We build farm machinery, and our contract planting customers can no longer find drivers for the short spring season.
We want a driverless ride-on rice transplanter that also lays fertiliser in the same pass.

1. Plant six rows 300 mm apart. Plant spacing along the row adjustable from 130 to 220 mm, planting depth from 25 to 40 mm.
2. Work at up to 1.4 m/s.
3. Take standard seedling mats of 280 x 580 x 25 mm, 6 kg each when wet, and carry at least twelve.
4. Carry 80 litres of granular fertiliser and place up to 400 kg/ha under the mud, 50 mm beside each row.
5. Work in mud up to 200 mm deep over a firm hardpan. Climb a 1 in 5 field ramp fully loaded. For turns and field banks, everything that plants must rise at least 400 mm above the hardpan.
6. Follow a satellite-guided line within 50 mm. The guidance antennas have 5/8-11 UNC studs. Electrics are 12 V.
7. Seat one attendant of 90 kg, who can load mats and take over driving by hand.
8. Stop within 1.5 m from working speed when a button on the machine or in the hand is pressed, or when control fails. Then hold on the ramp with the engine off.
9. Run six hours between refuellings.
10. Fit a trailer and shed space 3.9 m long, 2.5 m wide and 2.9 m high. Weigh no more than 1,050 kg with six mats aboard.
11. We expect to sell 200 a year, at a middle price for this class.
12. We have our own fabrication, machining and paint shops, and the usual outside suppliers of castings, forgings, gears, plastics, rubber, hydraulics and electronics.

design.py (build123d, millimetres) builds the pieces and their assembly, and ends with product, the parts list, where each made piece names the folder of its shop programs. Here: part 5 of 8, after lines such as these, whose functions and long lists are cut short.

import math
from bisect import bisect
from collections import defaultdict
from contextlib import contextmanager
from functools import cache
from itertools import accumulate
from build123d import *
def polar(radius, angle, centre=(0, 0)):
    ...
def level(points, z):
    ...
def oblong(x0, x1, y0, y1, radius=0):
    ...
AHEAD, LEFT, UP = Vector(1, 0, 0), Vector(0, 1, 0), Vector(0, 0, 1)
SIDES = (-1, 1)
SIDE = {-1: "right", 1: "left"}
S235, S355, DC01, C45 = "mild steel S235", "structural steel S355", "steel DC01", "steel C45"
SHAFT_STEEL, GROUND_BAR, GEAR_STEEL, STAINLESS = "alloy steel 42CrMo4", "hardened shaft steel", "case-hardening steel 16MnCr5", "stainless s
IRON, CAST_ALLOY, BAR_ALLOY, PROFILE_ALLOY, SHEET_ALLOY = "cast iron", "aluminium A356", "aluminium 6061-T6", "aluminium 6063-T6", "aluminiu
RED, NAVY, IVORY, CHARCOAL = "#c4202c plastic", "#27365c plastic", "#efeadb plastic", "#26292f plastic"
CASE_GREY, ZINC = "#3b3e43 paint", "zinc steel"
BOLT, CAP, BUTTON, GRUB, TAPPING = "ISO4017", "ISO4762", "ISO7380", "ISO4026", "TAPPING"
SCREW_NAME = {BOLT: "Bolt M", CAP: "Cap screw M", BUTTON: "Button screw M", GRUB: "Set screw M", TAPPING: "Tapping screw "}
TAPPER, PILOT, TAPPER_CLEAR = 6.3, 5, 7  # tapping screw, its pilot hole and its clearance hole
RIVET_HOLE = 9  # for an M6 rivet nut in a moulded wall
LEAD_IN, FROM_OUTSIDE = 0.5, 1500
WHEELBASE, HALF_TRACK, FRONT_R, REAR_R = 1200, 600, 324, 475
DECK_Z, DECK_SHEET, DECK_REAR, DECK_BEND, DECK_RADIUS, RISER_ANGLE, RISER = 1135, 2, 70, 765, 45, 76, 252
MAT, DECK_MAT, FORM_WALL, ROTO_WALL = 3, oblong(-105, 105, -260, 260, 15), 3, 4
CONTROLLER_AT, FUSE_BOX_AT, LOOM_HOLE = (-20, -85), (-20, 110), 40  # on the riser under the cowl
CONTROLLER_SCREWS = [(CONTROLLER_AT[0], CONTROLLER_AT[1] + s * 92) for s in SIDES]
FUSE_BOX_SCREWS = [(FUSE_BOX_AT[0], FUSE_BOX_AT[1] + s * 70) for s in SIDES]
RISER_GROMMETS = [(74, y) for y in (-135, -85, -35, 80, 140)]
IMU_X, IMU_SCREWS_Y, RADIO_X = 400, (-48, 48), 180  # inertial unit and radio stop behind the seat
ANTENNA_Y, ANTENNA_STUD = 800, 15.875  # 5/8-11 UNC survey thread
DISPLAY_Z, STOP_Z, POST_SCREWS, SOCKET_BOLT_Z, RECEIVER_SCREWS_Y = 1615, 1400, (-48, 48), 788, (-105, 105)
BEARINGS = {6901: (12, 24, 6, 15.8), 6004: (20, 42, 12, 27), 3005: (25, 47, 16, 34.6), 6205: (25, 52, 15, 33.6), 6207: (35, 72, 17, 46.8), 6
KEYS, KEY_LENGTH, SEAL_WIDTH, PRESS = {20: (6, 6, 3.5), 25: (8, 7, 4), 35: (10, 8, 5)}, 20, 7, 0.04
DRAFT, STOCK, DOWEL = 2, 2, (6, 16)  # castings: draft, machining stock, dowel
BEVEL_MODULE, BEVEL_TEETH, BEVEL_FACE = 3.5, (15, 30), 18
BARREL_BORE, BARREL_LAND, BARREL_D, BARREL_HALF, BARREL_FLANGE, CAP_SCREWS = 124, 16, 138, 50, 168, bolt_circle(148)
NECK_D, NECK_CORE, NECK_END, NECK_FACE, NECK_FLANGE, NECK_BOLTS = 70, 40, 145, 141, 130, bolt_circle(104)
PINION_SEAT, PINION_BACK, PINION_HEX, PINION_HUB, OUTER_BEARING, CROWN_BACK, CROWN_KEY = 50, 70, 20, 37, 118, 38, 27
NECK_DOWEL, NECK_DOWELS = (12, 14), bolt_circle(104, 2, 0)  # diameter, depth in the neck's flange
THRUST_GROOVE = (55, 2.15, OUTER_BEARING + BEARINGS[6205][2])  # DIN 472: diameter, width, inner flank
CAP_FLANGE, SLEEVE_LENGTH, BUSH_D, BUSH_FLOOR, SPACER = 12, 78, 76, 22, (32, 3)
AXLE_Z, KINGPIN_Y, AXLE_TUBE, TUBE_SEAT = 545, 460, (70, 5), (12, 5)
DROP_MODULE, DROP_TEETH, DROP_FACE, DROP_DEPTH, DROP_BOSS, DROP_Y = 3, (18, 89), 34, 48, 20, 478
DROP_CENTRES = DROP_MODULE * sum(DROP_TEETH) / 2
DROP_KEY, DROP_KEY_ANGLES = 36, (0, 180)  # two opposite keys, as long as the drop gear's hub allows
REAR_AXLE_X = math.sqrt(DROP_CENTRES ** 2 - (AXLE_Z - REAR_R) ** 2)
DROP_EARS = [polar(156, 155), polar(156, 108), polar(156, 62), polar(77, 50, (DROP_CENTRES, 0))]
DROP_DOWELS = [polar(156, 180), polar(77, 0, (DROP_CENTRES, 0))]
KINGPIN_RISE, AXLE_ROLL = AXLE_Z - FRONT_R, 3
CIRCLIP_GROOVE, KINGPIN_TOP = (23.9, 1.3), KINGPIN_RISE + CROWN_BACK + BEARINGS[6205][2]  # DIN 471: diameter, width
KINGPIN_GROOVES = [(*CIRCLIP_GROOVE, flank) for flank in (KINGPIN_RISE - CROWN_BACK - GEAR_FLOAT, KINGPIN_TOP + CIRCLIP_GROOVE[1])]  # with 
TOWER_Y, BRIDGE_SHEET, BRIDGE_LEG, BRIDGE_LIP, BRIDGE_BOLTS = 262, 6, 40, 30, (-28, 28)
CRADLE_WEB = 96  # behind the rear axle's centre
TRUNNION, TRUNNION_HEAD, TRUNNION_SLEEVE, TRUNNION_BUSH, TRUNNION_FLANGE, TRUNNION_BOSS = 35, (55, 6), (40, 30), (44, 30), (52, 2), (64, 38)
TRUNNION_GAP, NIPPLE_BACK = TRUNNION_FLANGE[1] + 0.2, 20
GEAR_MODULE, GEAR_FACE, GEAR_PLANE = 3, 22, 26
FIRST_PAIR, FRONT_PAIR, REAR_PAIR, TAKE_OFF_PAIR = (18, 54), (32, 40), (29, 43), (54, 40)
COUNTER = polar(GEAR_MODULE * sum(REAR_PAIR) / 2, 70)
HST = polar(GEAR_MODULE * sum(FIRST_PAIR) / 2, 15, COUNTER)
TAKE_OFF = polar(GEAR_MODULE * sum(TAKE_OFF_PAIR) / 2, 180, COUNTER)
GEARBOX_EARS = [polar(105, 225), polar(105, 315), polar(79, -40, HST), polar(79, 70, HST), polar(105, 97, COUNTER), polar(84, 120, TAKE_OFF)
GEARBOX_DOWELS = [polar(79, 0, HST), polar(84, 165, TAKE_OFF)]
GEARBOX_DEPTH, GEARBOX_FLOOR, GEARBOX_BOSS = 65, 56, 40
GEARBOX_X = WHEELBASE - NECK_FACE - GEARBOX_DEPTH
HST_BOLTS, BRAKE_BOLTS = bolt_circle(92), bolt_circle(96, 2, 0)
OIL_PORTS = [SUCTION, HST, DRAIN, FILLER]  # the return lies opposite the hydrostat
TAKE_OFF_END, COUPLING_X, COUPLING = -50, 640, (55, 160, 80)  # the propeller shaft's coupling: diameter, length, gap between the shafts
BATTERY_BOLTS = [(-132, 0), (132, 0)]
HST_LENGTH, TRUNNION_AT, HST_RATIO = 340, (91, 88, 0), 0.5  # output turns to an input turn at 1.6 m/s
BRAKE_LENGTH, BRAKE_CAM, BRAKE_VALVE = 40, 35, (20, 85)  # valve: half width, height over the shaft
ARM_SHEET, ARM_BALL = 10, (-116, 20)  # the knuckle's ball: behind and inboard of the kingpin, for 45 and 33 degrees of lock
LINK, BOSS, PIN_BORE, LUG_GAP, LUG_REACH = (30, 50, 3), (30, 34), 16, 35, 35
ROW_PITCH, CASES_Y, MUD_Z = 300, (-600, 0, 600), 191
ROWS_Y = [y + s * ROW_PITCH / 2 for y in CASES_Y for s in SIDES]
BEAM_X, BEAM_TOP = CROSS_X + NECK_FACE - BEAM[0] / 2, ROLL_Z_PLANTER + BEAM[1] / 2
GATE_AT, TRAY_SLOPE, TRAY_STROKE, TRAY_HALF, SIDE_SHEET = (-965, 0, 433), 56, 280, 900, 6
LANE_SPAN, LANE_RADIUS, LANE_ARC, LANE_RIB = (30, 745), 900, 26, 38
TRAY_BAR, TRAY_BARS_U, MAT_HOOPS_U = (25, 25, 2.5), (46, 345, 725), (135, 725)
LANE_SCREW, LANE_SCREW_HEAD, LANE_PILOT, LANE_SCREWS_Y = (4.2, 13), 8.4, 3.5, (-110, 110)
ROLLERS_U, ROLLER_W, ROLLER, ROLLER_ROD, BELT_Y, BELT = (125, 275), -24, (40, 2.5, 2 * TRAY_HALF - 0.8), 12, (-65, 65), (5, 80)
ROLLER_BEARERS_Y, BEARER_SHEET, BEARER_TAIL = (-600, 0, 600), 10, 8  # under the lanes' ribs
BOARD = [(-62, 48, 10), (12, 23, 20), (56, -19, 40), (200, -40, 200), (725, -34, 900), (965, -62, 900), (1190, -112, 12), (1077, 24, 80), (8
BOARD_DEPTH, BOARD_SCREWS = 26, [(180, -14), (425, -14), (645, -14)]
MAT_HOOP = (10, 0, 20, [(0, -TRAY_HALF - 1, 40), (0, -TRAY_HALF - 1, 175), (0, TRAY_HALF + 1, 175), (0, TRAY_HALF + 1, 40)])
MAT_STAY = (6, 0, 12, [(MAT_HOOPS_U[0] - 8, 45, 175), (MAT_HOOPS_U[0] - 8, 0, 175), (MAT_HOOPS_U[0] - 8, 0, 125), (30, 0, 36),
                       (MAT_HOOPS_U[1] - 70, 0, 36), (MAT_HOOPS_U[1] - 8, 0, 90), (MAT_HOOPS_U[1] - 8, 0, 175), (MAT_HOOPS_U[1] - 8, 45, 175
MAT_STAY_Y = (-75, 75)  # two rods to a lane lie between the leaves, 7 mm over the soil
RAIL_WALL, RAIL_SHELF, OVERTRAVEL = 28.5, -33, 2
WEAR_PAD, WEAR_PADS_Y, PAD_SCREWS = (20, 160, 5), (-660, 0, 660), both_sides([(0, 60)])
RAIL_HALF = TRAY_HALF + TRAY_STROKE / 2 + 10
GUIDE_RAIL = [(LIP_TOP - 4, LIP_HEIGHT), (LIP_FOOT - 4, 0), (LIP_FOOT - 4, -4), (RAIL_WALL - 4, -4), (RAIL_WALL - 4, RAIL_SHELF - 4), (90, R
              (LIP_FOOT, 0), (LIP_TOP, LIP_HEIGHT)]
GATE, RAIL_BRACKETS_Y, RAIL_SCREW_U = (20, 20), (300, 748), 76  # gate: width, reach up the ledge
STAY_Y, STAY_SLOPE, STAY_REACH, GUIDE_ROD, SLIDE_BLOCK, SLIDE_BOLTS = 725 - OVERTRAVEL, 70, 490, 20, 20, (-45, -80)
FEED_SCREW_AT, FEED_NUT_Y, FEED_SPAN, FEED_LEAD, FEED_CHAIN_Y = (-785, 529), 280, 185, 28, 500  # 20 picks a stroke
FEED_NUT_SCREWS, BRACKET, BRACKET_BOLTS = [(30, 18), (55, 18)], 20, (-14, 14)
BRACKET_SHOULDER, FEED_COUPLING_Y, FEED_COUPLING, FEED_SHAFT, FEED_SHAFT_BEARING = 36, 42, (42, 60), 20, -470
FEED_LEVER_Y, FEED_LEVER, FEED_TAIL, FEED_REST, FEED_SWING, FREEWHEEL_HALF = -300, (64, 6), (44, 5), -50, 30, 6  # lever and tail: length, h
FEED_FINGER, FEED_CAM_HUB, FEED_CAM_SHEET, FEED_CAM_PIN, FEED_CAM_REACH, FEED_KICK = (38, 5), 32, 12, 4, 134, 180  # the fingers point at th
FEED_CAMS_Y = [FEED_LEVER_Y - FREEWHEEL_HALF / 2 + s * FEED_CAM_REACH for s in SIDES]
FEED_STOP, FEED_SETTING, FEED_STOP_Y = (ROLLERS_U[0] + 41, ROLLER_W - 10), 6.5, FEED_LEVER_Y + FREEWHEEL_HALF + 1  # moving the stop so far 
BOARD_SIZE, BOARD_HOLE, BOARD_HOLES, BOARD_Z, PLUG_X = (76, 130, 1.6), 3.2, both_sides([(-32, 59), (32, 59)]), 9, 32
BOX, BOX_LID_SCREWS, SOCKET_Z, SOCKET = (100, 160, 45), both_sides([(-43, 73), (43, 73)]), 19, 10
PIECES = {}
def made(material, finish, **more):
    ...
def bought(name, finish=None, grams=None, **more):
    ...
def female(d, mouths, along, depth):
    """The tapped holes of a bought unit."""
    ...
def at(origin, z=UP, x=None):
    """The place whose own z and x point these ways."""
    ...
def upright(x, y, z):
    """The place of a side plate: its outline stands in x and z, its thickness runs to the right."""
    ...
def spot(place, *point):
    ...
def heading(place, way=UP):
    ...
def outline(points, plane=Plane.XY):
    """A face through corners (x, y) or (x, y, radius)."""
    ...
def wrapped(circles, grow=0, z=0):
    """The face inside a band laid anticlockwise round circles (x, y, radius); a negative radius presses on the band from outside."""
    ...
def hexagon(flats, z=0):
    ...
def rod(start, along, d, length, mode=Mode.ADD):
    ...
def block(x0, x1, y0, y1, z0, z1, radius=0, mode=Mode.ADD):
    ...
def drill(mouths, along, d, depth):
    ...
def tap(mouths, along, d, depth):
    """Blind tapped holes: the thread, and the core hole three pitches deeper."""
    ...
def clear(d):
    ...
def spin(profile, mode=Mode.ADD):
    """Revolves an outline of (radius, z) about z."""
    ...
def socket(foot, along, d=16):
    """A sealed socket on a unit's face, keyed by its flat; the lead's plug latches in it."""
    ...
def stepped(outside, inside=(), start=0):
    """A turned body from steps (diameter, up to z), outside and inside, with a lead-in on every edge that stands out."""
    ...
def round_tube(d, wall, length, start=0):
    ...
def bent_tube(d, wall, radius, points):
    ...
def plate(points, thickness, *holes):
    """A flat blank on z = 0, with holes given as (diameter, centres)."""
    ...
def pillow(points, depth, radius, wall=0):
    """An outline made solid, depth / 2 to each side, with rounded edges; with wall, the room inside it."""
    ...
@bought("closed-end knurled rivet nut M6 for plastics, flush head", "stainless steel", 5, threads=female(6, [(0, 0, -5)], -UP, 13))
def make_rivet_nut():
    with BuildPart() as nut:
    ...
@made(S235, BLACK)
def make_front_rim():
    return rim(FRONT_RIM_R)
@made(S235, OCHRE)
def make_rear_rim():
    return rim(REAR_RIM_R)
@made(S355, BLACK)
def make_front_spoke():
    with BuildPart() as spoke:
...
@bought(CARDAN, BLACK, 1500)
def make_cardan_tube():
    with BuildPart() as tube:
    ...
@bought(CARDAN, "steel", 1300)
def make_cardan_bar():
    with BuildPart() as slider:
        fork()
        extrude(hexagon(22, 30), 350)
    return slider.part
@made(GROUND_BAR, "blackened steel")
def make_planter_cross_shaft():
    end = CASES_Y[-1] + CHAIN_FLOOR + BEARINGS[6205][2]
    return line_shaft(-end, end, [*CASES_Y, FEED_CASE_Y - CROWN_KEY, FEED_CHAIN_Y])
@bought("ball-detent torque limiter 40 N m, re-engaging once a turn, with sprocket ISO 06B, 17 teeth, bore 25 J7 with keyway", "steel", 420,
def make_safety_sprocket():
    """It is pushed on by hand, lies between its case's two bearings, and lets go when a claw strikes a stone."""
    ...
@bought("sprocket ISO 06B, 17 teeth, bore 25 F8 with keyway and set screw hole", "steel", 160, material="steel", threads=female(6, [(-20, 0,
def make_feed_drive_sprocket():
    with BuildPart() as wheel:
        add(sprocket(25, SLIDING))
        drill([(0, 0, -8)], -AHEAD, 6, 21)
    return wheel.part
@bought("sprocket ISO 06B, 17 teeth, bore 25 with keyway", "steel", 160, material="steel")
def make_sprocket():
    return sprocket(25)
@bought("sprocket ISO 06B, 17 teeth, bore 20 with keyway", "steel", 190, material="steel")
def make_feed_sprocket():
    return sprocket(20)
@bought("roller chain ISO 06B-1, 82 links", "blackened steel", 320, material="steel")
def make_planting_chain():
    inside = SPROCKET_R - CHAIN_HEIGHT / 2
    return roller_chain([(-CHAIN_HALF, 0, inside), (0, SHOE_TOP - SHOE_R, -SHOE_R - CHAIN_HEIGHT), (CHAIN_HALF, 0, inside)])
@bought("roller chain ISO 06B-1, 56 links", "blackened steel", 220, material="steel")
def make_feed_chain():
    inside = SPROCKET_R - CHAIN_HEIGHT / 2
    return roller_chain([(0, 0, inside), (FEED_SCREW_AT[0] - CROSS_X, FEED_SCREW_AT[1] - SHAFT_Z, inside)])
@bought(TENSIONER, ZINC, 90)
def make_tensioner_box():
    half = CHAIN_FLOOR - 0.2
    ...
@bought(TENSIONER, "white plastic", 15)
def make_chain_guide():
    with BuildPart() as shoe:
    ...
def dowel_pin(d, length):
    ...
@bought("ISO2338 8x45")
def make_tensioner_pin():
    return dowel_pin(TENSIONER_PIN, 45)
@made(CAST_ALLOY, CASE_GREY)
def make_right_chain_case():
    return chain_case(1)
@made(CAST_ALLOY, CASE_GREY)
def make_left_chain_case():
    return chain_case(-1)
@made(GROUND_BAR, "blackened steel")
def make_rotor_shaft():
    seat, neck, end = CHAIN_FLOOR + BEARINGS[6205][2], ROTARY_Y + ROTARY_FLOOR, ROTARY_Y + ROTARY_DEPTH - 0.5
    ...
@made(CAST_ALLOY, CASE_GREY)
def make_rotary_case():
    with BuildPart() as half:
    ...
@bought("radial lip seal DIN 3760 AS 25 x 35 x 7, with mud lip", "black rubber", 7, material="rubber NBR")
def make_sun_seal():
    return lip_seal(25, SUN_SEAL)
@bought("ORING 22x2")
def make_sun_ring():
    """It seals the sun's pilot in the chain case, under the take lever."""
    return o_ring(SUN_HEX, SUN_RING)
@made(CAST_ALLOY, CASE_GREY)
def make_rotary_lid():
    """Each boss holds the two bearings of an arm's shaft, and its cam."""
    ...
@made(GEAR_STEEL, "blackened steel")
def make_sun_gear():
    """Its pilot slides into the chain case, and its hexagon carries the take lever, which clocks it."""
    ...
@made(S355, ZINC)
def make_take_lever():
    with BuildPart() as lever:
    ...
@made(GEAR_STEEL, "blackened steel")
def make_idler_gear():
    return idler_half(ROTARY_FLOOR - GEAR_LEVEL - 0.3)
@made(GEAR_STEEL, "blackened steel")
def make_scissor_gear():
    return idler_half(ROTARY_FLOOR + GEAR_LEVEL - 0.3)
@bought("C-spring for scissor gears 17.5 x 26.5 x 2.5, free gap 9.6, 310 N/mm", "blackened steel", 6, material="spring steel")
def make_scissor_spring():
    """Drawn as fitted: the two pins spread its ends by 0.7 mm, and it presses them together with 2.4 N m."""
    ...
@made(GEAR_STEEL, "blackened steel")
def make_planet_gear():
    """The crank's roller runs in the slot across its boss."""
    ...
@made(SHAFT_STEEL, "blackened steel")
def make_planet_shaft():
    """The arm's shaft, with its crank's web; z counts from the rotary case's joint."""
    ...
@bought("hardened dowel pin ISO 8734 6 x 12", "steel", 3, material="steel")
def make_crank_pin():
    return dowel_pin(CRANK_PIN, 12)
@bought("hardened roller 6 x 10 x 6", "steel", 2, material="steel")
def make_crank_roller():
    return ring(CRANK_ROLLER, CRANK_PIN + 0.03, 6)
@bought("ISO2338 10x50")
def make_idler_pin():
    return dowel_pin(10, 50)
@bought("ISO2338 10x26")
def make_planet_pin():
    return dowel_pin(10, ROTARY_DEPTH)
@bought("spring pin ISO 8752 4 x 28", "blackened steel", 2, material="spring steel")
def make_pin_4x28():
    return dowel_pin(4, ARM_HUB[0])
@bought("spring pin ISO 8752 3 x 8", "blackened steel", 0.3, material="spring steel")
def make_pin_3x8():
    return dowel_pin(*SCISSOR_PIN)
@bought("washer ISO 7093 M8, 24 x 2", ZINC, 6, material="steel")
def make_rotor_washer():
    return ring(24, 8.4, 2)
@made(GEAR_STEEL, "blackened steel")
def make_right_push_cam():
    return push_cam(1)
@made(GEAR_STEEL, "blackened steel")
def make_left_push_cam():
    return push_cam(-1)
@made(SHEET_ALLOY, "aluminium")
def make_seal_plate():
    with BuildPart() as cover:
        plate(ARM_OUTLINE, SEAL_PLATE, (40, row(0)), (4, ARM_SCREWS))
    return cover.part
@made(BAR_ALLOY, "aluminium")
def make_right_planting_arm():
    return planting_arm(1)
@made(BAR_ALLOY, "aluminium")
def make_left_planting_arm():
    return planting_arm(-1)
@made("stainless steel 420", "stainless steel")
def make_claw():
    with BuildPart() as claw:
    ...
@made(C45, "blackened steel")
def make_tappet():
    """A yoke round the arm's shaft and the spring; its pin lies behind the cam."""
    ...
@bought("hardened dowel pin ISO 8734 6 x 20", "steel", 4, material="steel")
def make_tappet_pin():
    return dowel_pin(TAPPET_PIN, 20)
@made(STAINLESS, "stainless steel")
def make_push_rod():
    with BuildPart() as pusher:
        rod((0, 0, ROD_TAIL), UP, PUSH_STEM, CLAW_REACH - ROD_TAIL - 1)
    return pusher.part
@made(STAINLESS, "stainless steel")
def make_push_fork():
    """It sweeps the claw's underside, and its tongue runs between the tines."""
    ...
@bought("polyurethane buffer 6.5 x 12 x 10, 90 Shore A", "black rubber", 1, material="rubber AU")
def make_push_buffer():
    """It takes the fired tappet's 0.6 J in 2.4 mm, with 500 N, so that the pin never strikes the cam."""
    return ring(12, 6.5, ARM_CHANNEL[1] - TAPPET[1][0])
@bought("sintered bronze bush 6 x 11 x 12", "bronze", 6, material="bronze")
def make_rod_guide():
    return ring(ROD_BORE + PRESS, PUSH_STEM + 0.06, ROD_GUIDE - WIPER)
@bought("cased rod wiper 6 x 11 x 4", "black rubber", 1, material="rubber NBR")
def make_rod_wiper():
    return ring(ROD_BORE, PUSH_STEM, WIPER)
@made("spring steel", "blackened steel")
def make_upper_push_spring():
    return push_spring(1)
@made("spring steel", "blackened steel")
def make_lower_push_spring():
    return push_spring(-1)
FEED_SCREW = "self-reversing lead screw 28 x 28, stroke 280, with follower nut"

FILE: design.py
def gates():
    return [oblong(-20, GATE[1], y - GATE[0] / 2, y + GATE[0] / 2, 6) for y in ROWS_Y]


def wear_pad_places():
    """The tray's lowest bar slides on pads on the rail's shelf and wall."""
    return [place for y in WEAR_PADS_Y for place in (Pos(TRAY_BARS_U[0], y, RAIL_SHELF), at((RAIL_WALL, y, RAIL_SHELF + 17), AHEAD, UP))]


@made(PROFILE_ALLOY, "aluminium")
def make_guide_rail():
    with BuildPart() as rail:
        extrude(outline(GUIDE_RAIL, Plane.XZ), RAIL_HALF, both=True)
        extrude([outline(points, Plane.XY.offset(-5)) for points in gates()], 30, mode=Mode.SUBTRACT)
        drill([(RAIL_SCREW_U, s * (y + 26), RAIL_SHELF - 4) for y in RAIL_BRACKETS_Y for s in SIDES], UP, PILOT, 4)
        for place in wear_pad_places():
            drill([spot(place, *point, 0) for point in PAD_SCREWS], -heading(place), 4, 4)
    return rail.part


@bought("wear pad UHMW-PE 160 x 20 x 5, counterbored for M4", "white plastic", 15, material="HDPE")
def make_wear_pad():
    width, length, height = WEAR_PAD
    with BuildPart() as pad:
        plate(oblong(-width / 2, width / 2, -length / 2, length / 2), height, (clear(4), PAD_SCREWS))
        drill(level(PAD_SCREWS, 2), UP, 8.5, height)
    return pad.part


def lane_face(wall=0, beyond=-0.3):
    """A lane across its width, as (y, w): the face that the mat lies on, or with wall its underside."""
    half = [(ROW_PITCH / 2 + beyond, LANE_RIB - wall), (144 + 0.92 * wall, LANE_RIB - wall, 4.5 - wall), (140.5 + 0.92 * wall, -wall, 3 + wall)]
    return [(-y, *rest) for y, *rest in half] + half[::-1]


def along_lane(points, start, arc):
    section = outline(points, Plane.YZ.offset(LANE_SPAN[1]))
    with BuildPart() as run:
        extrude(section, start - LANE_SPAN[1])
        revolve(section, Axis((LANE_SPAN[1], 0, -LANE_RADIUS), LEFT), arc)
    return run.part


def lane_tool():
    """The lane is drawn over this, face down."""
    half, end = ROW_PITCH / 2 + 40, LANE_SPAN[1] + LANE_RADIUS * math.sin(math.radians(LANE_ARC)) + 20
    with BuildPart() as tool:
        block(LANE_SPAN[1], end, -half, half, -2 * LANE_RIB, 2 * LANE_RIB)
        drill([(LANE_SPAN[1], -half, -LANE_RADIUS)], LEFT, 2 * LANE_RADIUS + 3 * LANE_RIB, 2 * half)
        add(along_lane(lane_face(beyond=40) + [(half, 2 * LANE_RIB), (-half, 2 * LANE_RIB)], LANE_SPAN[0] - 40, LANE_ARC + 4))
        split(bisect_by=Plane.YZ.offset(end), keep=Keep.BOTTOM)
    return tool.part


def belt_windows():
    return [oblong(ROLLERS_U[0] - 22, ROLLERS_U[1] + 22, y - BELT[1] / 2 - 0.4, y + BELT[1] / 2 + 0.4, 4) for y in BELT_Y]


@made("ASA", "#4b4f58 plastic")
def make_tray_lane():
    with BuildPart() as lane:
        add(along_lane(lane_face() + lane_face(FORM_WALL)[::-1], LANE_SPAN[0], LANE_ARC + 2))
        block(0, round(LANE_SPAN[1] + LANE_RADIUS * math.sin(math.radians(LANE_ARC))), -ROW_PITCH, ROW_PITCH, -200, 100, mode=Mode.INTERSECT)
        extrude([outline(points) for points in belt_windows()], -FORM_WALL, mode=Mode.SUBTRACT)
        with Locations(*[(u, y) for u in TRAY_BARS_U for y in LANE_SCREWS_Y]):
            CounterSinkHole(clear(4) / 2, LANE_SCREW_HEAD / 2, FORM_WALL, 90)
    return lane.part


@bought("countersunk tapping screw ISO 7050 ST4.2 x 13, stainless", "stainless steel", 1.2, material="stainless steel",
        threads=[{"male": True, "d": LANE_SCREW[0], "pitch": -1.4, "from": (0, 0, -FORM_WALL), "to": (0, 0, -LANE_SCREW[1])}])
def make_lane_screw():
    """Its head lies flush, so that the mat slides over it."""
    (d, length), head = LANE_SCREW, LANE_SCREW_HEAD
    with BuildPart() as screw:
        spin([(0, -length), (0.1 * d, -length), (d / 2, 0.8 * d - length), (d / 2, (d - head) / 2), (head / 2, 0), (0, 0)])
        Box(0.9 * d, 0.2 * d, 0.9 * d, mode=Mode.SUBTRACT)
        Box(0.2 * d, 0.9 * d, 0.9 * d, mode=Mode.SUBTRACT)
    return screw.part


@made(PROFILE_ALLOY, "aluminium")
def make_tray_bar():
    return bar(TRAY_BAR, -TRAY_HALF, TRAY_HALF, [(PILOT, row(*ROLLER_BEARERS_Y)), (LANE_PILOT, row(*[y + dy for y in ROWS_Y for dy in LANE_SCREWS_Y]))])


def in_tray(point):
    """A point of the planter as (u, w)."""
    u, _, w = spot(tray_place().inverse(), *point)
    return u, w


@made(SHEET_ALLOY, "aluminium")
def make_tray_side():
    u, w = in_tray(stay_place().position)
    with BuildPart() as side:
        plate([(34, -27.5), (RAIL_SCREW_U - 10, -27.5, 3), (RAIL_SCREW_U - 8, -17, 3), (RAIL_SCREW_U + 10, -17, 5), (112, -42, 20), (u - 70, -36, 20), (u - 15, w - 18, 16), (u + 25, w - 18, 16), (LANE_SPAN[1] + 5, -32, 8), (LANE_SPAN[1] + 5, 40, 8), (100, 40, 20), (34, 0, 5)], SIDE_SHEET,
              (ROLLER_ROD + 0.3, [(x, ROLLER_W) for x in ROLLERS_U]), (clear(8), [(u, w)]), (TAPPER_CLEAR, BOARD_SCREWS))
    return side.part


def board_form(wall=0):
    return pillow(BOARD, BOARD_DEPTH, 9, wall)


def side_board(inboard):
    with BuildPart() as board:
        add(board_form())
        add(board_form(ROTO_WALL), mode=Mode.SUBTRACT)
        drill(level(BOARD_SCREWS, 0), UP * inboard, RIVET_HOLE, BOARD_DEPTH)
    return board.part


@made("HDPE", RED)
def make_right_side_board():
    return side_board(-1)


@made("HDPE", RED)
def make_left_side_board():
    return side_board(1)


@made(SHEET_ALLOY, "aluminium")
def make_mat_hoop():
    with BuildPart() as hoop:
        bent_tube(*MAT_HOOP)
    return hoop.part


@made(SHEET_ALLOY, "aluminium")
def make_mat_stay():
    """It keeps the mat from lifting or buckling as the claws tear at it."""
    with BuildPart() as stay:
        bent_tube(*MAT_STAY)
    return stay.part


@made("acetal (POM)", "white plastic")
def make_roller_bearer():
    """It keeps the rollers apart against their belts. Its nose lies on the tray's first bar, and its tail is screwed under the second."""
    (first, second, _), half, under = TRAY_BARS_U, TRAY_BAR[0] / 2, -FORM_WALL - TRAY_BAR[1]
    with BuildPart() as bearer:
        plate([(first, -FORM_WALL), (88, -FORM_WALL, 3), (100, -50, 20), (second - 40, -50, 20), (second - 25, under - BEARER_TAIL, 10),
               (second + half, under - BEARER_TAIL, 2), (second + half, under), (second - half - 0.5, under), (second - half - 0.5, 4, 4), (first, 4, 2)], BEARER_SHEET,
              (ROLLER[0] + 0.4, [(u, ROLLER_W) for u in ROLLERS_U]))
        drill([(second, under, BEARER_SHEET / 2)], -LEFT, TAPPER_CLEAR, BEARER_TAIL)
    return bearer.part


@made(STAINLESS, "stainless steel")
def make_guide_rod():
    with BuildPart() as guide:
        rod((0, 0, -TRAY_HALF), UP, GUIDE_ROD, 2 * TRAY_HALF)
        for end in SIDES:
            tap([(0, 0, end * TRAY_HALF)], UP * -end, 8, 16)
    return guide.part


@made(PROFILE_ALLOY, "aluminium")
def make_belt_roller():
    with BuildPart() as roller:
        round_tube(*ROLLER, -ROLLER[2] / 2)
    return roller.part


@bought("ribbed roller end plug 35, bore 12", CHARCOAL, 20, material="PA6")
def make_roller_plug():
    return ring(ROLLER[0] - 2 * ROLLER[1] + 0.08, ROLLER_ROD - 0.08, 30)


@bought("pull dowel ISO 8735 12 x 40, tapped M6", "steel", 33, material="steel")
def make_pull_dowel():
    with BuildPart() as pin:
        add(dowel_pin(ROLLER_ROD, 40))
        drill([(0, 0, 40)], -UP, 6, 12)
    return pin.part


@bought("studded elastic mat belt 80 x 415", "black rubber", 200, material="rubber EPDM")
def make_mat_belt():
    """The rollers stretch it by 2.5%, to about 50 N a run."""
    with BuildPart() as belt:
        band([(u, 0, ROLLER[0] / 2) for u in ROLLERS_U], *BELT)
    return belt.part


@bought("indexing freewheel with lever, return spring and backstop, bore 40", ZINC, 150)
def make_feed_freewheel():
    """The lever falls back until its tail lies on the feed stop."""
    with BuildPart() as freewheel:
        rod((0, 0, -FREEWHEEL_HALF), UP, 54, 2 * FREEWHEEL_HALF)
        for (length, half), angle, way in ((FEED_LEVER, FEED_REST, UP), (FEED_TAIL, 0, -UP)):
            extrude(wrapped([(0, 0, half), (*polar(length, angle), half)]), FREEWHEEL_HALF, way)
        drill([(0, 0, -FREEWHEEL_HALF)], UP, ROLLER[0] - PRESS, 2 * FREEWHEEL_HALF)
    return freewheel.part


@made(SHEET_ALLOY, "aluminium")
def make_feed_stop():
    """It reaches from the tray's second bar under the upper roller. The head of the screw in its slot is the stop."""
    (u, w), second, under = FEED_STOP, TRAY_BARS_U[1], -FORM_WALL - TRAY_BAR[1]
    with BuildPart() as arm:
        plate([(u - 11, -14, 6), (u - 11, -50, 6), (215, -50, 20), (240, -70, 20), (second + 12, -70, 20), (second + 12, under), (second - 12, under), (second - 27, -48, 10), (243, -48, 10), (205, -14, 10)], SIDE_SHEET)
        extrude(wrapped([(u, w + s * FEED_SETTING, clear(6) / 2) for s in SIDES]), SIDE_SHEET, mode=Mode.SUBTRACT)
    return arm.part


@made(C45, "blackened steel")
def make_feed_cam():
    length, half = FEED_FINGER
    with BuildPart() as cam:
        rod((0, 0, 0), UP, FEED_CAM_HUB, FEED_CAM_SHEET)
        extrude(wrapped([(0, 0, half), (length, 0, half)]), FEED_CAM_SHEET)
        fillet(cam.edges().filter_by(Axis.Z).filter_by_position(Axis.X, half, FEED_CAM_HUB / 2), 3)
        drill([(0, 0, 0)], UP, FEED_SHAFT, FEED_CAM_SHEET)
        drill([(0, -FEED_CAM_HUB, FEED_CAM_SHEET / 2)], LEFT, FEED_CAM_PIN, 2 * FEED_CAM_HUB)
    return cam.part


@made(GROUND_BAR, "blackened steel")
def make_feed_shaft():
    with BuildPart() as shaft:
        start = FEED_SHAFT_BEARING - BEARINGS[6004][2]
        rod((0, 0, start), UP, FEED_SHAFT, FEED_COUPLING_Y - start)
        keyseats((FEED_SHAFT, FEED_COUPLING_Y - 15))
        drill([(0, -FEED_SHAFT, y) for y in FEED_CAMS_Y], LEFT, FEED_CAM_PIN, 2 * FEED_SHAFT)
    return shaft.part


@bought("rigid clamp coupling, bore 20 with keyway, 60 long", "blackened steel", 480, material="steel")
def make_feed_coupling():
    d, length = FEED_COUPLING
    with BuildPart() as muff:
        stepped([(d, length / 2)], start=-length / 2)
        keyed_bore(FEED_SHAFT, -length, length, 0)
    return muff.part


@bought(FEED_SCREW, "steel", 2000)
def make_feed_screw():
    with BuildPart() as screw:
        stepped([(20, -FEED_SPAN), (26, 4 - FEED_SPAN), (28, FEED_SPAN - 4), (26, FEED_SPAN), (20, FEED_CHAIN_Y - FEED_NUT_Y + 13)], start=FEED_COUPLING_Y - FEED_NUT_Y)
        keyseats((20, FEED_CHAIN_Y - FEED_NUT_Y), (20, FEED_COUPLING_Y + 15 - FEED_NUT_Y))
    return screw.part


@bought(FEED_SCREW, "bronze", 600, threads=female(6, level(FEED_NUT_SCREWS, 25), -UP, 14))
def make_feed_nut():
    with BuildPart() as nut:
        extrude(outline([(-24, -24, 22), (24, -24, 22), (66, 6, 6), (66, 28, 6), (-24, 28, 22)]), 25, both=True)
        drill([(0, 0, -25)], UP, 28.1, 50)
        drill(level(FEED_NUT_SCREWS, 25), -UP, 6, 14)
    return nut.part


@made(SHEET_ALLOY, "aluminium")
def make_feed_arm():
    u, w = in_tray((FEED_SCREW_AT[0], 0, FEED_SCREW_AT[1]))
    x, z = TRAY_BARS_U[1] - u, -FORM_WALL - TRAY_BAR[1] - w
    with BuildPart() as arm:
        plate([(19, 4, 5), (x + 12, 4, 25), (x + 12, z), (x - 12, z), (x - 35, 36, 12), (19, 36, 5)], SIDE_SHEET, (clear(6), FEED_NUT_SCREWS))
    return arm.part


def screw_bracket_outline(hand):
    x, z = FEED_SCREW_AT[0] - BEAM_X, FEED_SCREW_AT[1] - BEAM_TOP
    return [(hand * u, v, r) for u, v, r in [(-28, 0, 2), (26, 0, 2), (26, 30, 10), (x + 12, z + 29, 25), (x - 29, z + 29, 27), (x - 29, z - 22, 25)]]


def screw_bracket(hand):
    """The shoulder behind the bearing takes the feed screw's thrust. hand: 1 where its own x points ahead."""
    centre = (hand * (FEED_SCREW_AT[0] - BEAM_X), FEED_SCREW_AT[1] - BEAM_TOP)
    with BuildPart() as bracket:
        plate(screw_bracket_outline(hand), BRACKET, (BRACKET_SHOULDER, [centre]))
        drill([(*centre, BRACKET)], -UP, *BEARINGS[6004][1:3])
        tap([(x, 0, BRACKET / 2) for x in BRACKET_BOLTS], LEFT, 8, 18)
    return bracket.part


@made(BAR_ALLOY, "aluminium")
def make_right_screw_bracket():
    return screw_bracket(-1)


@made(BAR_ALLOY, "aluminium")
def make_left_screw_bracket():
    return screw_bracket(1)


@bought("rice seedling mat", "#3f7a1c plastic", 6000, prop=True)
def make_seedlings():
    leaves = [(u, 138 - 34 * (k % 2) + 9 * (k % 3)) for k, u in enumerate(range(695, 80, -18))]
    with BuildPart() as mat:
        extrude(outline([(22, 1), (300, 1), (310, 0), (700, 0), *leaves, (62, 110), (45, 26), (22, 26)], Plane.XZ), 137, both=True)
        for y in MAT_STAY_Y:  # the leaves part round the stays
            block(0, 700, y - 4, y + 4, 26, 200, mode=Mode.SUBTRACT)
    return mat.part


# ---------------------------------------------------------------- Electrics

def ears(points, z=0, thickness=3):
    extrude(wrapped([(*p, 10) for p in points], z=z), thickness)
    drill(level(points, z), UP, TAPPER_CLEAR, thickness)


@bought("starter battery 12 V 45 Ah with base hold-down", CHARCOAL, 12500)
def make_battery():
    with BuildPart() as battery:
        block(-145, 145, -25, 25, 0, 10, 6)
        block(-115, 115, -85, 85, 0, 185, 8)
        for x in (-85, 85):
            rod((x, -55, 185), UP, 18, 18)
        drill(level(BATTERY_BOLTS, 0), UP, clear(8), 10)
    return battery.part


@bought("die-cast box IP67 160 x 100 x 45 with flanges and three sealed 23-way sockets", "aluminium", 420,
        threads=female(3, level(BOARD_HOLES, BOARD_Z), -UP, 7) + female(4, level(BOX_LID_SCREWS, BOX[2]), -UP, 12))
def make_controller_box():
    x, y, height = BOX[0] / 2, BOX[1] / 2, BOX[2]
    with BuildPart() as box:
        ears([(0, v - CONTROLLER_AT[1]) for _, v in CONTROLLER_SCREWS])
        block(-x, x, -y, y, 0, height, 7)
        block(3 - x, x - 3, 3 - y, y - 3, 3, height, 4, Mode.SUBTRACT)
        for points, d, top, thread, depth in ((BOARD_HOLES, 7, BOARD_Z, 3, 7), (BOX_LID_SCREWS, 10, height, 4, 12)):
            for point in points:
                rod(point, UP, d, top)
            drill(level(points, top), -UP, thread, depth)
        for _, v in RISER_GROMMETS[:3]:
            socket((x, v - CONTROLLER_AT[1], SOCKET_Z), AHEAD, 28)
    return box.part


@bought("lid with gasket for box 160 x 100", "aluminium", 130)
def make_controller_lid():
    with BuildPart() as lid:
        plate(oblong(-BOX[0] / 2, BOX[0] / 2, -BOX[1] / 2, BOX[1] / 2, 7), 3, (clear(4), BOX_LID_SCREWS))
    return lid.part


@made("FR4", "#1f6b3a plastic")
def make_controller_board():
    x, y, thickness = BOARD_SIZE
    with BuildPart() as board:
        plate(oblong(-x / 2, x / 2, -y / 2, y / 2), thickness, (BOARD_HOLE, BOARD_HOLES))
    return board.part


@bought("sealed fuse and relay box 12 V: 80 A main fuse, 70 A stop relay with CAN watchdog, CAN-switched relays, ten blade fuses", CHARCOAL, 450)
def make_fuse_box():
    with BuildPart() as box:
        ears([(0, v - FUSE_BOX_AT[1]) for _, v in FUSE_BOX_SCREWS])
        block(-45, 45, -56, 56, 0, 55, 8)
        for _, v in RISER_GROMMETS[3:]:
            socket((45, v - FUSE_BOX_AT[1], 32), AHEAD, 44)
    return box.part


@bought("open grommet for a 40 mm hole", "black rubber", 8, material="rubber EPDM")
def make_grommet():
    with BuildPart() as grommet:
        stepped([(LOOM_HOLE + 6, -DECK_SHEET), (LOOM_HOLE, 0), (LOOM_HOLE + 6, 2)], [(LOOM_HOLE - 5, 2)], -DECK_SHEET - 2)
    return grommet.part


@bought("inertial unit 9-32 V, CAN, IP67", "aluminium", 250)
def make_inertial_unit():
    with BuildPart() as unit:
        ears([(0, y) for y in IMU_SCREWS_Y])
        block(-30, 30, -36, 36, 0, 36, 6)
        rod((-30, 0, 22), -AHEAD, 14, 14)
    return unit.part


@bought("radio stop receiver 12 V, IP67, its contact opens on the hand-held button or when the signal is lost", CHARCOAL, 200)
def make_radio_stop():
    with BuildPart() as unit:
        ears([(0, y) for y in IMU_SCREWS_Y])
        block(-40, 40, -36, 36, 0, 34, 6)
        socket((40, 0, 20), AHEAD)
    return unit.part


@bought("GNSS survey antenna 160 mm on a 5/8-11 UNC stud, TNC socket", "#e9edf0 plastic", 480, threads=[{"male": True, "d": ANTENNA_STUD, "pitch": 2.309, "from": (0, 0, 0), "to": (0, 0, -20)}])
def make_antenna():
    with BuildPart() as antenna:
        spin([(0, -20), (ANTENNA_STUD / 2, -20), (ANTENNA_STUD / 2, 0), (24, 0), (28, 18), (80, 36, 3), (80, 50, 6), (48, 72, 50), (0, 74)])
    return antenna.part


@bought("nut 5/8-11 UNC", "stainless steel", 30, threads=[{"male": False, "d": ANTENNA_STUD, "pitch": 2.309, "from": (0, 0, 0), "to": (0, 0, 14)}])
def make_antenna_nut():
    with BuildPart() as nut:
        extrude(hexagon(23.8), 14)
        drill([(0, 0, 0)], UP, ANTENNA_STUD, 14)
    return nut.part


@bought("dual-antenna RTK receiver with 4G modem, 9-32 V, CAN, IP67", "#c9d2dc plastic", 1100)
def make_receiver():
    with BuildPart() as receiver:
        block(-70, 70, -92, 92, 0, 58, 16)
        fillet(receiver.edges().group_by(Axis.Z)[-1], 10)
        ears([(0, y) for y in RECEIVER_SCREWS_Y])
        rod((-45, -50, 55), UP, 44, 32)
    return receiver.part


@bought("guidance computer with 10 inch screen, 12 V 2 A, CAN, on a ball arm", "#1d2536 plastic", 1900)
def make_display():
    """Own z points away from the post, own x up."""
    with BuildPart() as display:
        ears(row(*POST_SCREWS))
        rod((0, 0, 0), UP, 30, 40)
        rod((0, 0, 28), Vector(0, 1, 0.8), 22, 150)
        with Locations(Pos(0, 118, 128) * Rot(-70, 0, 0)):
            add(pillow(oblong(-88, 88, -128, 128, 16), 40, 8))
    return display.part


@bought("emergency stop station, latching, two NC contacts 10 A", RED, 220)
def make_stop_button():
    with BuildPart() as station_box:
        ears(row(*POST_SCREWS))
        block(-34, 34, -30, 30, 0, 42, 8)
        stepped([(22, 52), (40, 66)], start=42)
    return station_box.part


# ---------------------------------------------------------------- The assembly schedule
# Each put() places one copy, gives it to a body, notes its joins and adds its step to the order.
# Machine screws without a lock nut get thread locker, and the joints of the gear cases liquid gasket.
# The gearbox holds 4 l of oil for the hydraulics; every other case is packed with semi-fluid grease.

AT, BODIES, WORKS, NAMED = defaultdict(list), defaultdict(list, chassis=[]), defaultdict(list), {}
BODY_OF, JOINS, CABLES, STEPS = {}, [], [], [[]]


def put(piece, place, body="chassis", way=None, travel=FROM_OUTSIDE, together=False, step=None, **joins):
    """It comes by `travel` from `way` (its own +z if none is given), or together with the copy before it."""
    AT[piece].append(place)
    copy = f"{piece}-{len(AT[piece])}"
    BODIES[body].append(copy)
    BODY_OF[copy] = body
    for how, others in joins.items():
        JOINS.extend([copy, other, how] for other in ([others] if isinstance(others, str) else others))
    if together:
        STEPS[-1][-1]["put"].append(copy)
    else:
        STEPS[-1].append({"put": [copy], **(step or {"from": tuple(heading(place) if way is None else way), "travel": travel})})
    return copy

def screws(standard, d, length, seats, out, body="chassis", place=Location(), room=2, step=None):
    """Screws whose heads bear at these points and face `out`, both in the coordinates of place."""
    piece = f"{SCREW_NAME[standard]}{d}x{length}"
    PIECES[piece] = {"bought": f"{standard} {'' if standard == TAPPING else 'M'}{d}x{length}"}
    return [put(piece, place * at(seat, out), body, travel=length + room, step=step) for seat in seats]


def tappers(seats, out, body="chassis", place=Location()):
    return screws(TAPPING, TAPPER, 16, seats, out, body, place, 40)


def nuts(d, seats, out, body="chassis", place=Location(), step=None):
    PIECES[f"Lock nut M{d}"] = {"bought": f"ISO7040 M{d}"}
    return [put(f"Lock nut M{d}", place * at(seat, out), body, travel=2.5 * d, step=step) for seat in seats]


@contextmanager
def group(name, way=None, travel=FROM_OUTSIDE, path=None):
    """What is put inside this block is built aside, and then goes on from `way`, or along a path."""
    STEPS.append([])
    yield
    steps = STEPS.pop()
    STEPS[-1] += [{"group": name, "steps": steps}, {"put": ["@" + name], **({"path": path} if path else {"from": tuple(way), "travel": travel})}]


def rivet_nuts(moulding, seats, out, place=Location()):
    for seat in seats:
        put("Rivet nut", place * at(seat, out), BODY_OF[moulding], travel=30, press=moulding)


def moulding_with_nuts(piece, place, seats, out, body="chassis", way=None):
    """seats and out are in the piece's own coordinates."""
    with group(f"{coming(piece)} with nuts", heading(place) if way is None else way):
        moulding = put(piece, place, body)
        rivet_nuts(moulding, seats, out, place)
    return moulding


def stop(name, value, *between):
    WORKS["stops"].append({"joint": name, "at": value, "between": list(between)})


def joint(name, on, point, axis, kind="hinge", moves=None, **more):
    WORKS["joints"].append({"name": name, "type": kind, "on": on, "moves": moves or name, "at": tuple(point), "axis": tuple(axis), **more})


def couple(follows, drive, between, ratio=None, **more):
    WORKS["couples"].append({"follows": follows, "drive": drive, **({"between": between} if between else {}), **({"ratio": ratio} if ratio else {}), **more})


def loop(between, point, axis, **more):
    WORKS["loops"].append({"between": between, "at": tuple(point), "axis": tuple(axis), **more})


def driven(name, by, rated, peak, speed, **more):
    WORKS["drives"].append({"joint": name, "by": by, "rated": rated, "peak": peak, "speed": speed, **more})


def meshed(gear, teeth, origin, axis, own_teeth):
    """The place of a gear on this axis, turned so that a gap meets the tooth of the gear at `gear`."""
    origin, first_axis = Vector(origin), heading(gear)
    apart = origin - gear.position
    out, back = (axis, first_axis) if abs(axis.dot(first_axis)) < 0.5 else (apart.normalized(), -apart.normalized())
    seen = heading(gear.inverse(), out)
    pitches = math.degrees(math.atan2(seen.Y, seen.X)) * teeth / 360 * first_axis.cross(out).dot(axis.cross(back)) + 0.5
    return at(origin, axis, back) * Rot(0, 0, -(pitches % 1) * 360 / own_teeth)


def slid(place, z):
    return place * Pos(0, 0, z)


def flipped(place, z=0):
    return place * Pos(0, 0, z) * Rot(180, 0, 0)


def coming(piece, later=0):
    """The name that a copy will have."""
    return f"{piece}-{len(AT[piece]) + 1 + later}"


def bearing(size, place, shaft, shaft_body, case, case_body, way=None):
    put(f"Outer ring {size}", place, case_body, way, press=case)
    put(f"Inner ring {size}", place, shaft_body, together=True, press=shaft)


def key(d, shaft_place, z, shaft, piece=None):
    return put(piece or f"Key {KEYS[d][0]}", shaft_place * at((d / 2 - KEYS[d][2], 0, z), AHEAD, UP), BODY_OF[shaft], travel=12, press=shaft)


def dowels(points, place, case):
    for k, point in enumerate(points):
        put("Dowel", place * Pos(*point, -DOWEL[1] / 2), BODY_OF[case], -heading(place), together=k > 0, press=case)


def bevel_stage(piece, place, body, shaft_piece, shaft_place, shaft_body):
    """A bevel case with the shaft, bearings, seal and pinion in its neck."""
    case, neck = put(piece, place, body), heading(shaft_place)
    with group(coming(shaft_piece) + " cartridge", neck):
        shaft = put(shaft_piece, shaft_place, shaft_body)
        bearing(3005, slid(shaft_place, PINION_BACK), shaft, shaft_body, case, body, -neck)
    put("Bearing spacer", slid(shaft_place, PINION_BACK + BEARINGS[3005][2]), shaft_body)
    bearing(6205, slid(shaft_place, OUTER_BEARING), shaft, shaft_body, case, body)
    put("Thrust circlip", slid(shaft_place, THRUST_GROOVE[2] + 0.1), body, snap=case)
    put("Seal 25x52", slid(shaft_place, NECK_END - SEAL_WIDTH - 1), body, press=case)
    pinion = put("Bevel pinion", shaft_place, shaft_body, step={"path": [tuple(neck * -45), tuple(heading(place) * 150)]}, press=shaft)
    return case, shaft, pinion


def barrel_end(place, end):
    return slid(place, BARREL_HALF) if end > 0 else flipped(place, -BARREL_HALF)


def bearing_cap(mouth, body, shaft, shaft_body, closure=None):
    cap = put("Bearing cap", mouth, body)
    bearing(6205, slid(mouth, CROWN_BACK - BARREL_HALF), shaft, shaft_body, cap, body, -heading(mouth))
    if closure:
        put(closure, slid(mouth, CAP_FLANGE - SEAL_WIDTH), body, press=cap)
    return cap


def cap_screws(mouth, body, under=0, toward=UP):
    """The four screws of a cap; the two on one side may also hold a plate `under` their heads."""
    longer = [p for p in CAP_SCREWS if under and heading(mouth, (*p, 0)).dot(toward) > 0]
    screws(CAP, 8, 25, level([p for p in CAP_SCREWS if p not in longer], CAP_FLANGE), UP, body, mouth)
    if longer:
        screws(CAP, 8, 35, level(longer, CAP_FLANGE + under), UP, body, mouth)


def trumpet(tube, end, mouth, reach, body, shaft, shaft_body, way, clock=AHEAD):
    with group(f"{coming(tube)} welded", way):
        cap = put("Axle cap", mouth, body)
        pipe = put(tube, slid(mouth, CAP_FLANGE), body, weld=cap)
        put(end, at(spot(mouth, 0, 0, reach - BARREL_HALF - CAP_FLANGE), heading(mouth), clock), body, weld=pipe)
        bearing(6205, slid(mouth, CROWN_BACK - BARREL_HALF), shaft, shaft_body, cap, body, -heading(mouth))
    return pipe


def swivel_seal(neck, case):
    put("Swivel seal", slid(neck, KINGPIN_RISE - BARREL_HALF - SLEEVE_LENGTH), BODY_OF[case], press=case)


def swivel(mouth, body):
    with group(f"{coming('Swivel sleeve')} bushed", -heading(mouth)):
        sleeve = put("Swivel sleeve", mouth, body)
        put("Swivel bush", slid(mouth, BUSH_FLOOR), body, press=sleeve)


def in_gearbox(centre, x=0):
    return Vector(GEARBOX_X + x, centre[0], AXLE_Z + centre[1])


def fit_front_final(side, differential):
    """One half of the front axle: tube, half shaft, upper bevel stage, kingpin, knuckle and wheel shaft.
    The lower crown gear lies inboard, so the kingpin's torque works against the wheel's offset, and the pull steers with a lever of only 22 mm."""
    name, out = SIDE[side], LEFT * side
    gear, kingpin, knuckle, wheel = f"{name} kingpin gear", f"{name} kingpin shaft", f"{name} knuckle", f"{name} front wheel"
    top, hub_centre = Vector(WHEELBASE, side * KINGPIN_Y, AXLE_Z), Vector(WHEELBASE, side * KINGPIN_Y, FRONT_R)
    upper, lower = at(top, UP, -out), at(hub_centre, out, UP)
    half_place = at(top, -out, heading(differential, AHEAD))
    top_crown = meshed(half_place, BEVEL_TEETH[0], top, UP, BEVEL_TEETH[1])
    kingpin_place = at(hub_centre, UP, heading(top_crown, AHEAD))
    crown_place = meshed(kingpin_place, BEVEL_TEETH[0], hub_centre, -out, BEVEL_TEETH[1])
    NAMED[wheel] = wheel_place = flipped(crown_place)
    with group(f"{name} front axle half", out):
        upper_case, half_shaft, upper_pinion = bevel_stage("Bevel case", upper, "chassis", "Half shaft", half_place, "differential")
        trumpet("Front axle tube", "Axle wing", at((WHEELBASE, side * BARREL_HALF, AXLE_Z), out), KINGPIN_Y - NECK_FACE, "chassis", half_shaft, "differential", -out, AHEAD * -side)
        screws(BOLT, 10, 25, on_neck(NECK_BOLTS, NECK_FACE + CAP_FLANGE), AHEAD, place=upper)
        for point in on_neck(NECK_DOWELS, NECK_FACE - NECK_DOWEL[1]):
            put("Pull dowel", upper * at(point, AHEAD), travel=40, press=[upper_case, coming("Axle wing", -1)])
        key(25, half_place, KINGPIN_Y - CROWN_KEY, half_shaft)
        JOINS.append([half_shaft, "Differential-1", "press"])
        with group(knuckle, -UP):
            case, kingpin_shaft, lower_pinion = bevel_stage("Swivel case", lower, knuckle, "Kingpin shaft", kingpin_place, kingpin)
            swivel_seal(kingpin_place, case)
            with group(wheel + " shaft", out):
                bearing_cap(barrel_end(lower, 1), knuckle, coming("Front wheel shaft"), wheel, "Seal 25x40")
                shaft = put("Front wheel shaft", wheel_place, wheel)
                key(25, wheel_place, 0, shaft, "Long key")
            cap_screws(barrel_end(lower, 1), knuckle)
            lower_crown = put("Crown gear", crown_place, wheel, press=shaft)
            with group(knuckle + " cap", -out):
                bearing_cap(barrel_end(lower, -1), knuckle, shaft, wheel, "End plug 40")
            put(f"{name.capitalize()} steering arm", at(hub_centre - out * (BARREL_HALF + CAP_FLANGE + ARM_SHEET), out), knuckle, -out)
            cap_screws(barrel_end(lower, -1), knuckle, ARM_SHEET)
            swivel(barrel_end(upper, -1), "chassis")
            put("Kingpin circlip", flipped(kingpin_place, KINGPIN_GROOVES[0][2]), kingpin, UP, snap=kingpin_shaft)
            key(25, kingpin_place, KINGPIN_RISE, kingpin_shaft, "Long key")
        cap_screws(barrel_end(upper, -1), "chassis")
        upper_crown = put("Kingpin gear", top_crown, gear)
        with group(kingpin + " cap", UP):
            cap = bearing_cap(barrel_end(upper, 1), "chassis", kingpin_shaft, kingpin)
        put("Kingpin circlip", slid(kingpin_place, KINGPIN_TOP), kingpin, snap=kingpin_shaft)
        put("End plug 40", slid(barrel_end(upper, 1), CAP_FLANGE - SEAL_WIDTH), press=cap)
        cap_screws(barrel_end(upper, 1), "chassis")
    joint(gear, "chassis", top, UP)
    joint(knuckle, "chassis", top, UP)
    joint(kingpin, knuckle, hub_centre, UP)
    loop([kingpin, gear], spot(top_crown, keyway_reach(25), 0, 0), UP)
    joint(wheel, knuckle, hub_centre, LEFT)
    couple(gear, "differential", [upper_crown, upper_pinion], side * BEVEL_TEETH[0] / BEVEL_TEETH[1])
    couple(wheel, kingpin, [lower_crown, lower_pinion], side * BEVEL_TEETH[0] / BEVEL_TEETH[1])


def fit_drop_case(side, cross_place, half_shaft):
    wheel, out = f"{SIDE[side]} rear wheel", LEFT * side
    centre, pinion_place = Vector(0, side * DROP_Y, REAR_R), slid(cross_place, side * DROP_Y)
    outer = at(centre, out, pinion_place.position - centre)
    inner, shaft = flipped(outer), coming("Rear wheel shaft")
    NAMED[wheel] = wheel_place = meshed(pinion_place, DROP_TEETH[0], centre, out, DROP_TEETH[1])

    def half(place, closures):
        case = put("Drop case half", place, "rear axle")
        bearing(6207, slid(place, DROP_BOSS), shaft, wheel, case, "rear axle", -heading(place))
        bearing(6205, place * Pos(DROP_CENTRES, 0, DROP_BOSS), half_shaft, "rear differential", case, "rear axle", -heading(place))
        for x, closure in zip((0, DROP_CENTRES), closures):
            put(closure, place * Pos(x, 0, DROP_DEPTH - SEAL_WIDTH), "rear axle", press=case)
        return case

    with group(wheel + " inner case", out):
        dowels(DROP_DOWELS, inner, half(inner, ("End plug 52", "Seal 25x40")))
    screws(BOLT, 10, 25, level(about((DROP_CENTRES, 0), NECK_BOLTS), DROP_DEPTH + CAP_FLANGE), UP, "rear axle", inner)
    key(25, cross_place, side * DROP_Y, half_shaft)
    pinion = put("Drop pinion", pinion_place, "rear differential", out, press=half_shaft)
    with group(wheel + " outer case", out):
        half(outer, ("Seal 35x52", "End plug 40"))
        put("Rear wheel shaft", wheel_place, wheel)
        for angle in DROP_KEY_ANGLES:
            key(35, wheel_place * Rot(0, 0, angle), 0, shaft)
        gear = put("Drop gear", wheel_place, wheel, -out, press=shaft)
    for place in (outer, inner):
        screws(CAP, 8, 25, level(DROP_EARS, 14), UP, "rear axle", place)
    screws(BOLT, 10, 20, level(about((DROP_CENTRES, 0), NECK_BOLTS), DROP_DEPTH), UP, "rear axle", outer)  # they plug the outer half's holes, through which it is greased
    joint(wheel, "rear axle", centre, LEFT, after={"lift": 0, "planter roll": 0})
    if side < 0:
        couple("rear differential", wheel, [pinion, gear], -DROP_TEETH[1] / DROP_TEETH[0])
    else:
        couple(wheel, "rear differential", [gear, pinion], -DROP_TEETH[0] / DROP_TEETH[1])


def fit_rear_axle(propeller):
    centre = propeller.position
    place = at(centre, LEFT)
    case, shaft, pinion = bevel_stage("Swivel case", place, "rear axle", "Propeller shaft", propeller, "propeller shaft")
    swivel_seal(propeller, case)
    cross_place = meshed(propeller, BEVEL_TEETH[0], centre, LEFT, BEVEL_TEETH[1])
    crown, half_shafts = put("Differential", cross_place, "rear differential"), {}
    for side in SIDES:
        with group(f"{SIDE[side]} rear half shaft", LEFT * side):
            half_shafts[side] = put("Rear half shaft", at(centre, LEFT * side, heading(cross_place, AHEAD)), "rear differential", press=crown)
            key(25, cross_place, side * CROWN_KEY, half_shafts[side])
        tube = trumpet("Rear axle tube", "Axle flange", barrel_end(place, side), DROP_Y - DROP_DEPTH, "rear axle", half_shafts[side], "rear differential", LEFT * side, centre - UP * REAR_R)
        stop("rear axle", side * AXLE_ROLL, tube, f"Tower plate-{1 + (side > 0)}")
    web = at(centre - AHEAD * CRADLE_WEB, AHEAD)
    with group("axle cradle", -AHEAD):
        cradle = put("Axle cradle", web, "rear axle")
        pin = put("Trunnion", flipped(web), "rear axle", AHEAD, weld=cradle)
        put("Trunnion sleeve", flipped(web), "rear axle", press=pin)
    for side in SIDES:
        cap_screws(barrel_end(place, side), "rear axle", BRIDGE_SHEET, -AHEAD)
        fit_drop_case(side, cross_place, half_shafts[side])
    NAMED["bridges"] = rear, front = slid(web, -BRIDGE_SHEET - TRUNNION_GAP), at(centre + AHEAD * (KINGPIN_RISE - BARREL_HALF + BRIDGE_SHEET), -AHEAD, -LEFT)
    with group("rear bridge", -AHEAD):
        bridge = put("Rear bridge", rear)
        seat = at(spot(web, 0, 0, -TRUNNION_GAP), -AHEAD, UP)
        boss = put("Trunnion boss", seat, weld=bridge)
        put("Trunnion bush", seat, way=AHEAD, press=boss)
        put("Trunnion seal", slid(seat, -TRUNNION_GAP / 2), way=AHEAD)
        put("End plug 52", slid(seat, TRUNNION_BOSS[1] - SEAL_WIDTH), press=boss)
        put("Grease nipple", seat * at((TRUNNION_BOSS[0] / 2, 0, NIPPLE_BACK), AHEAD), travel=20)
    with group("front bridge", AHEAD):
        swivel(slid(front, BRIDGE_SHEET), "chassis")
        put("Front bridge", front, way=AHEAD)
        screws(CAP, 8, 35, level(CAP_SCREWS, BRIDGE_SHEET + CAP_FLANGE), UP, place=front)
        nuts(8, level(CAP_SCREWS, 0), -UP, place=front)
    joint("rear axle", "chassis", centre, AHEAD, range=[-AXLE_ROLL, AXLE_ROLL], holds_by="load")
    joint("rear differential", "rear axle", centre, LEFT)
    joint("propeller shaft", "chassis", centre, AHEAD)
    couple("propeller shaft", "rear differential", [pinion, crown], -BEVEL_TEETH[1] / BEVEL_TEETH[0])
    return shaft


def fit_drive_line():
    """Gearbox and both axles. The front wheels turn 1.47 times as fast as the rear ones, as their sizes ask."""
    counter = at(in_gearbox(COUNTER), AHEAD)
    front_gear = meshed(slid(counter, GEAR_PLANE), FRONT_PAIR[0], in_gearbox((0, 0), GEAR_PLANE), AHEAD, FRONT_PAIR[1])
    rear_gear = meshed(slid(counter, -GEAR_PLANE), REAR_PAIR[0], in_gearbox((0, 0), -GEAR_PLANE), AHEAD, REAR_PAIR[1])
    first_gear = meshed(counter, FIRST_PAIR[1], in_gearbox(HST), AHEAD, FIRST_PAIR[0])
    NAMED["take-off"] = take_off = meshed(counter, TAKE_OFF_PAIR[0], in_gearbox(TAKE_OFF), AHEAD, TAKE_OFF_PAIR[1])
    centre = Vector(WHEELBASE, 0, AXLE_Z)
    pinion_place = at(centre, -AHEAD, heading(front_gear, AHEAD))
    _, front_shaft, pinion = bevel_stage("Bevel case", at(centre, LEFT, -AHEAD), "chassis", "Input shaft", pinion_place, "front drive shaft")
    cage = meshed(pinion_place, BEVEL_TEETH[0], centre, LEFT, BEVEL_TEETH[1])
    differential = put("Differential", cage, "differential")
    for side in SIDES:
        fit_front_final(side, cage)

    front, rear = at(in_gearbox((0, 0)), AHEAD), at(in_gearbox((0, 0)), -AHEAD, -LEFT)
    case = put("Gearbox front", front, way=-AHEAD)
    screws(BOLT, 10, 20, level(NECK_BOLTS, GEARBOX_FLOOR), -UP, place=front)
    NAMED["hst"] = hst = at(in_gearbox(HST, GEARBOX_DEPTH))
    put("Hydrostat", hst, way=AHEAD)
    motor_shaft = put("Hydrostat output", first_gear, "hydrostat output", together=True)
    put("Hydrostat input", at(hst.position, AHEAD), "hydrostat input", together=True)
    put("Speed lever", hst * upright(*TRUNNION_AT), "speed lever", together=True)
    screws(BOLT, 10, 25, level(about(HST, HST_BOLTS), GEARBOX_FLOOR), -UP, place=front)
    dowels(GEARBOX_DOWELS, front, case)
    for place, piece in ((counter, "Countershaft"), (take_off, "Take off shaft")):
        bearing(6205, slid(place, GEARBOX_BOSS), piece + "-1", piece.lower(), case, "chassis", -AHEAD)
    for place, shaft in ((front_gear, front_shaft), (first_gear, motor_shaft)):
        key(25, place, 0, shaft)
    front_wheel = put("Output gear", front_gear, "front drive shaft", -AHEAD, press=front_shaft)
    first = put("Gearbox pinion", first_gear, "hydrostat output", -AHEAD, press=motor_shaft)
    with group("countershaft", -AHEAD):
        countershaft, cluster = put("Countershaft", counter, "countershaft"), []
        for piece, x in (("Rear drive gear", -GEAR_PLANE), ("Gearbox wheel", 0), ("Front drive gear", GEAR_PLANE)):
            key(25, counter, x, countershaft)
            cluster.append(put(piece, slid(counter, x), "countershaft", press=countershaft))
    with group("take-off shaft", -AHEAD):
        shaft = put("Take off shaft", take_off, "take off shaft")
        key(25, take_off, 0, shaft)
        change_gear = put("Output gear", take_off, "take off shaft", press=shaft)
    with group("gearbox rear", -AHEAD):
        case = put("Gearbox rear", rear)
        for point, piece, body in ((COUNTER, "Countershaft", "countershaft"), (TAKE_OFF, "Take off shaft", "take off shaft"), ((0, 0), "Rear output shaft", "propeller shaft")):
            bearing(6205, at(in_gearbox(point, -GEARBOX_BOSS), -AHEAD), piece + "-1", body, case, "chassis", AHEAD)
            put("Seal 25x40", at(in_gearbox(point, SEAL_WIDTH - GEARBOX_DEPTH), -AHEAD), press=case)
        rear_shaft = put("Rear output shaft", rear_gear, "propeller shaft")
        key(25, rear_gear, 0, rear_shaft)
        rear_wheel = put("Rear output gear", rear_gear, "propeller shaft", press=rear_shaft)
    muff = at((COUPLING_X, 0, AXLE_Z), AHEAD, heading(rear_gear, AHEAD))
    key(25, muff, COUPLING[2] / 2 + 14, rear_shaft)
    with group("rear axle", -AHEAD):
        propeller_shaft = fit_rear_axle(slid(muff, REAR_AXLE_X - COUPLING_X))
        key(25, muff, -COUPLING[2] / 2 - 14, propeller_shaft)
        put("Propeller coupling", muff, "propeller shaft", clamp=[propeller_shaft, rear_shaft])
    screws(CAP, 8, 25, level(about((0, 0), GEARBOX_EARS, -1), 14), UP, place=rear)
    key(25, counter, -GEARBOX_DEPTH - 20, countershaft)
    NAMED["brake"] = brake = at(in_gearbox(COUNTER, -GEARBOX_DEPTH), -AHEAD, -LEFT)
    put("Brake housing", brake, travel=100)
    put("Brake hub", flipped(counter, -GEARBOX_DEPTH), "countershaft", together=True, press=countershaft)
    put("Brake lever", brake * Pos(0, BRAKE_CAM, BRAKE_LENGTH), "brake lever", together=True)
    screws(CAP, 8, 50, level(BRAKE_BOLTS, BRAKE_LENGTH), UP, place=brake)

    for piece, port in zip(("Hose union", "Hose union", "Oil plug", "Oil filler"), OIL_PORTS):
        put(piece, at(in_gearbox(port, -GEARBOX_DEPTH), -AHEAD), travel=30)
    joint("differential", "chassis", centre, LEFT)
    for name, point in (("countershaft", COUNTER), ("front drive shaft", (0, 0)), ("hydrostat output", HST), ("take off shaft", TAKE_OFF)):
        joint(name, "chassis", in_gearbox(point), AHEAD)
    couple("countershaft", "propeller shaft", [cluster[0], rear_wheel], -REAR_PAIR[1] / REAR_PAIR[0])
    couple("hydrostat output", "countershaft", [first, cluster[1]], -FIRST_PAIR[1] / FIRST_PAIR[0])
    couple("take off shaft", "countershaft", [change_gear, cluster[1]], -TAKE_OFF_PAIR[0] / TAKE_OFF_PAIR[1])
    couple("front drive shaft", "countershaft", [front_wheel, cluster[2]], -FRONT_PAIR[0] / FRONT_PAIR[1])
    couple("differential", "front drive shaft", [differential, pinion], BEVEL_TEETH[0] / BEVEL_TEETH[1])


def across(x, z, side=1):
    """A tube's place: its length runs outboard from the centre line."""
    return at((x, 0, z), UP, LEFT * side)


def stood(x, y, z):
    """A tube's place: its length runs up."""
    return at((x, y, z), AHEAD, UP)


def side_plate(x, y, z, thickness, side):
    """The place of a side plate whose inboard face lies y from the centre line."""
    return upright(x, side * y + thickness * (side > 0), z)


def lugs(pin, toward, body, onto):
    for side in SIDES:
        put("Clevis lug", at(pin + LEFT * (side * LUG_GAP / 2), LEFT * side, toward), body, toward, weld=onto)
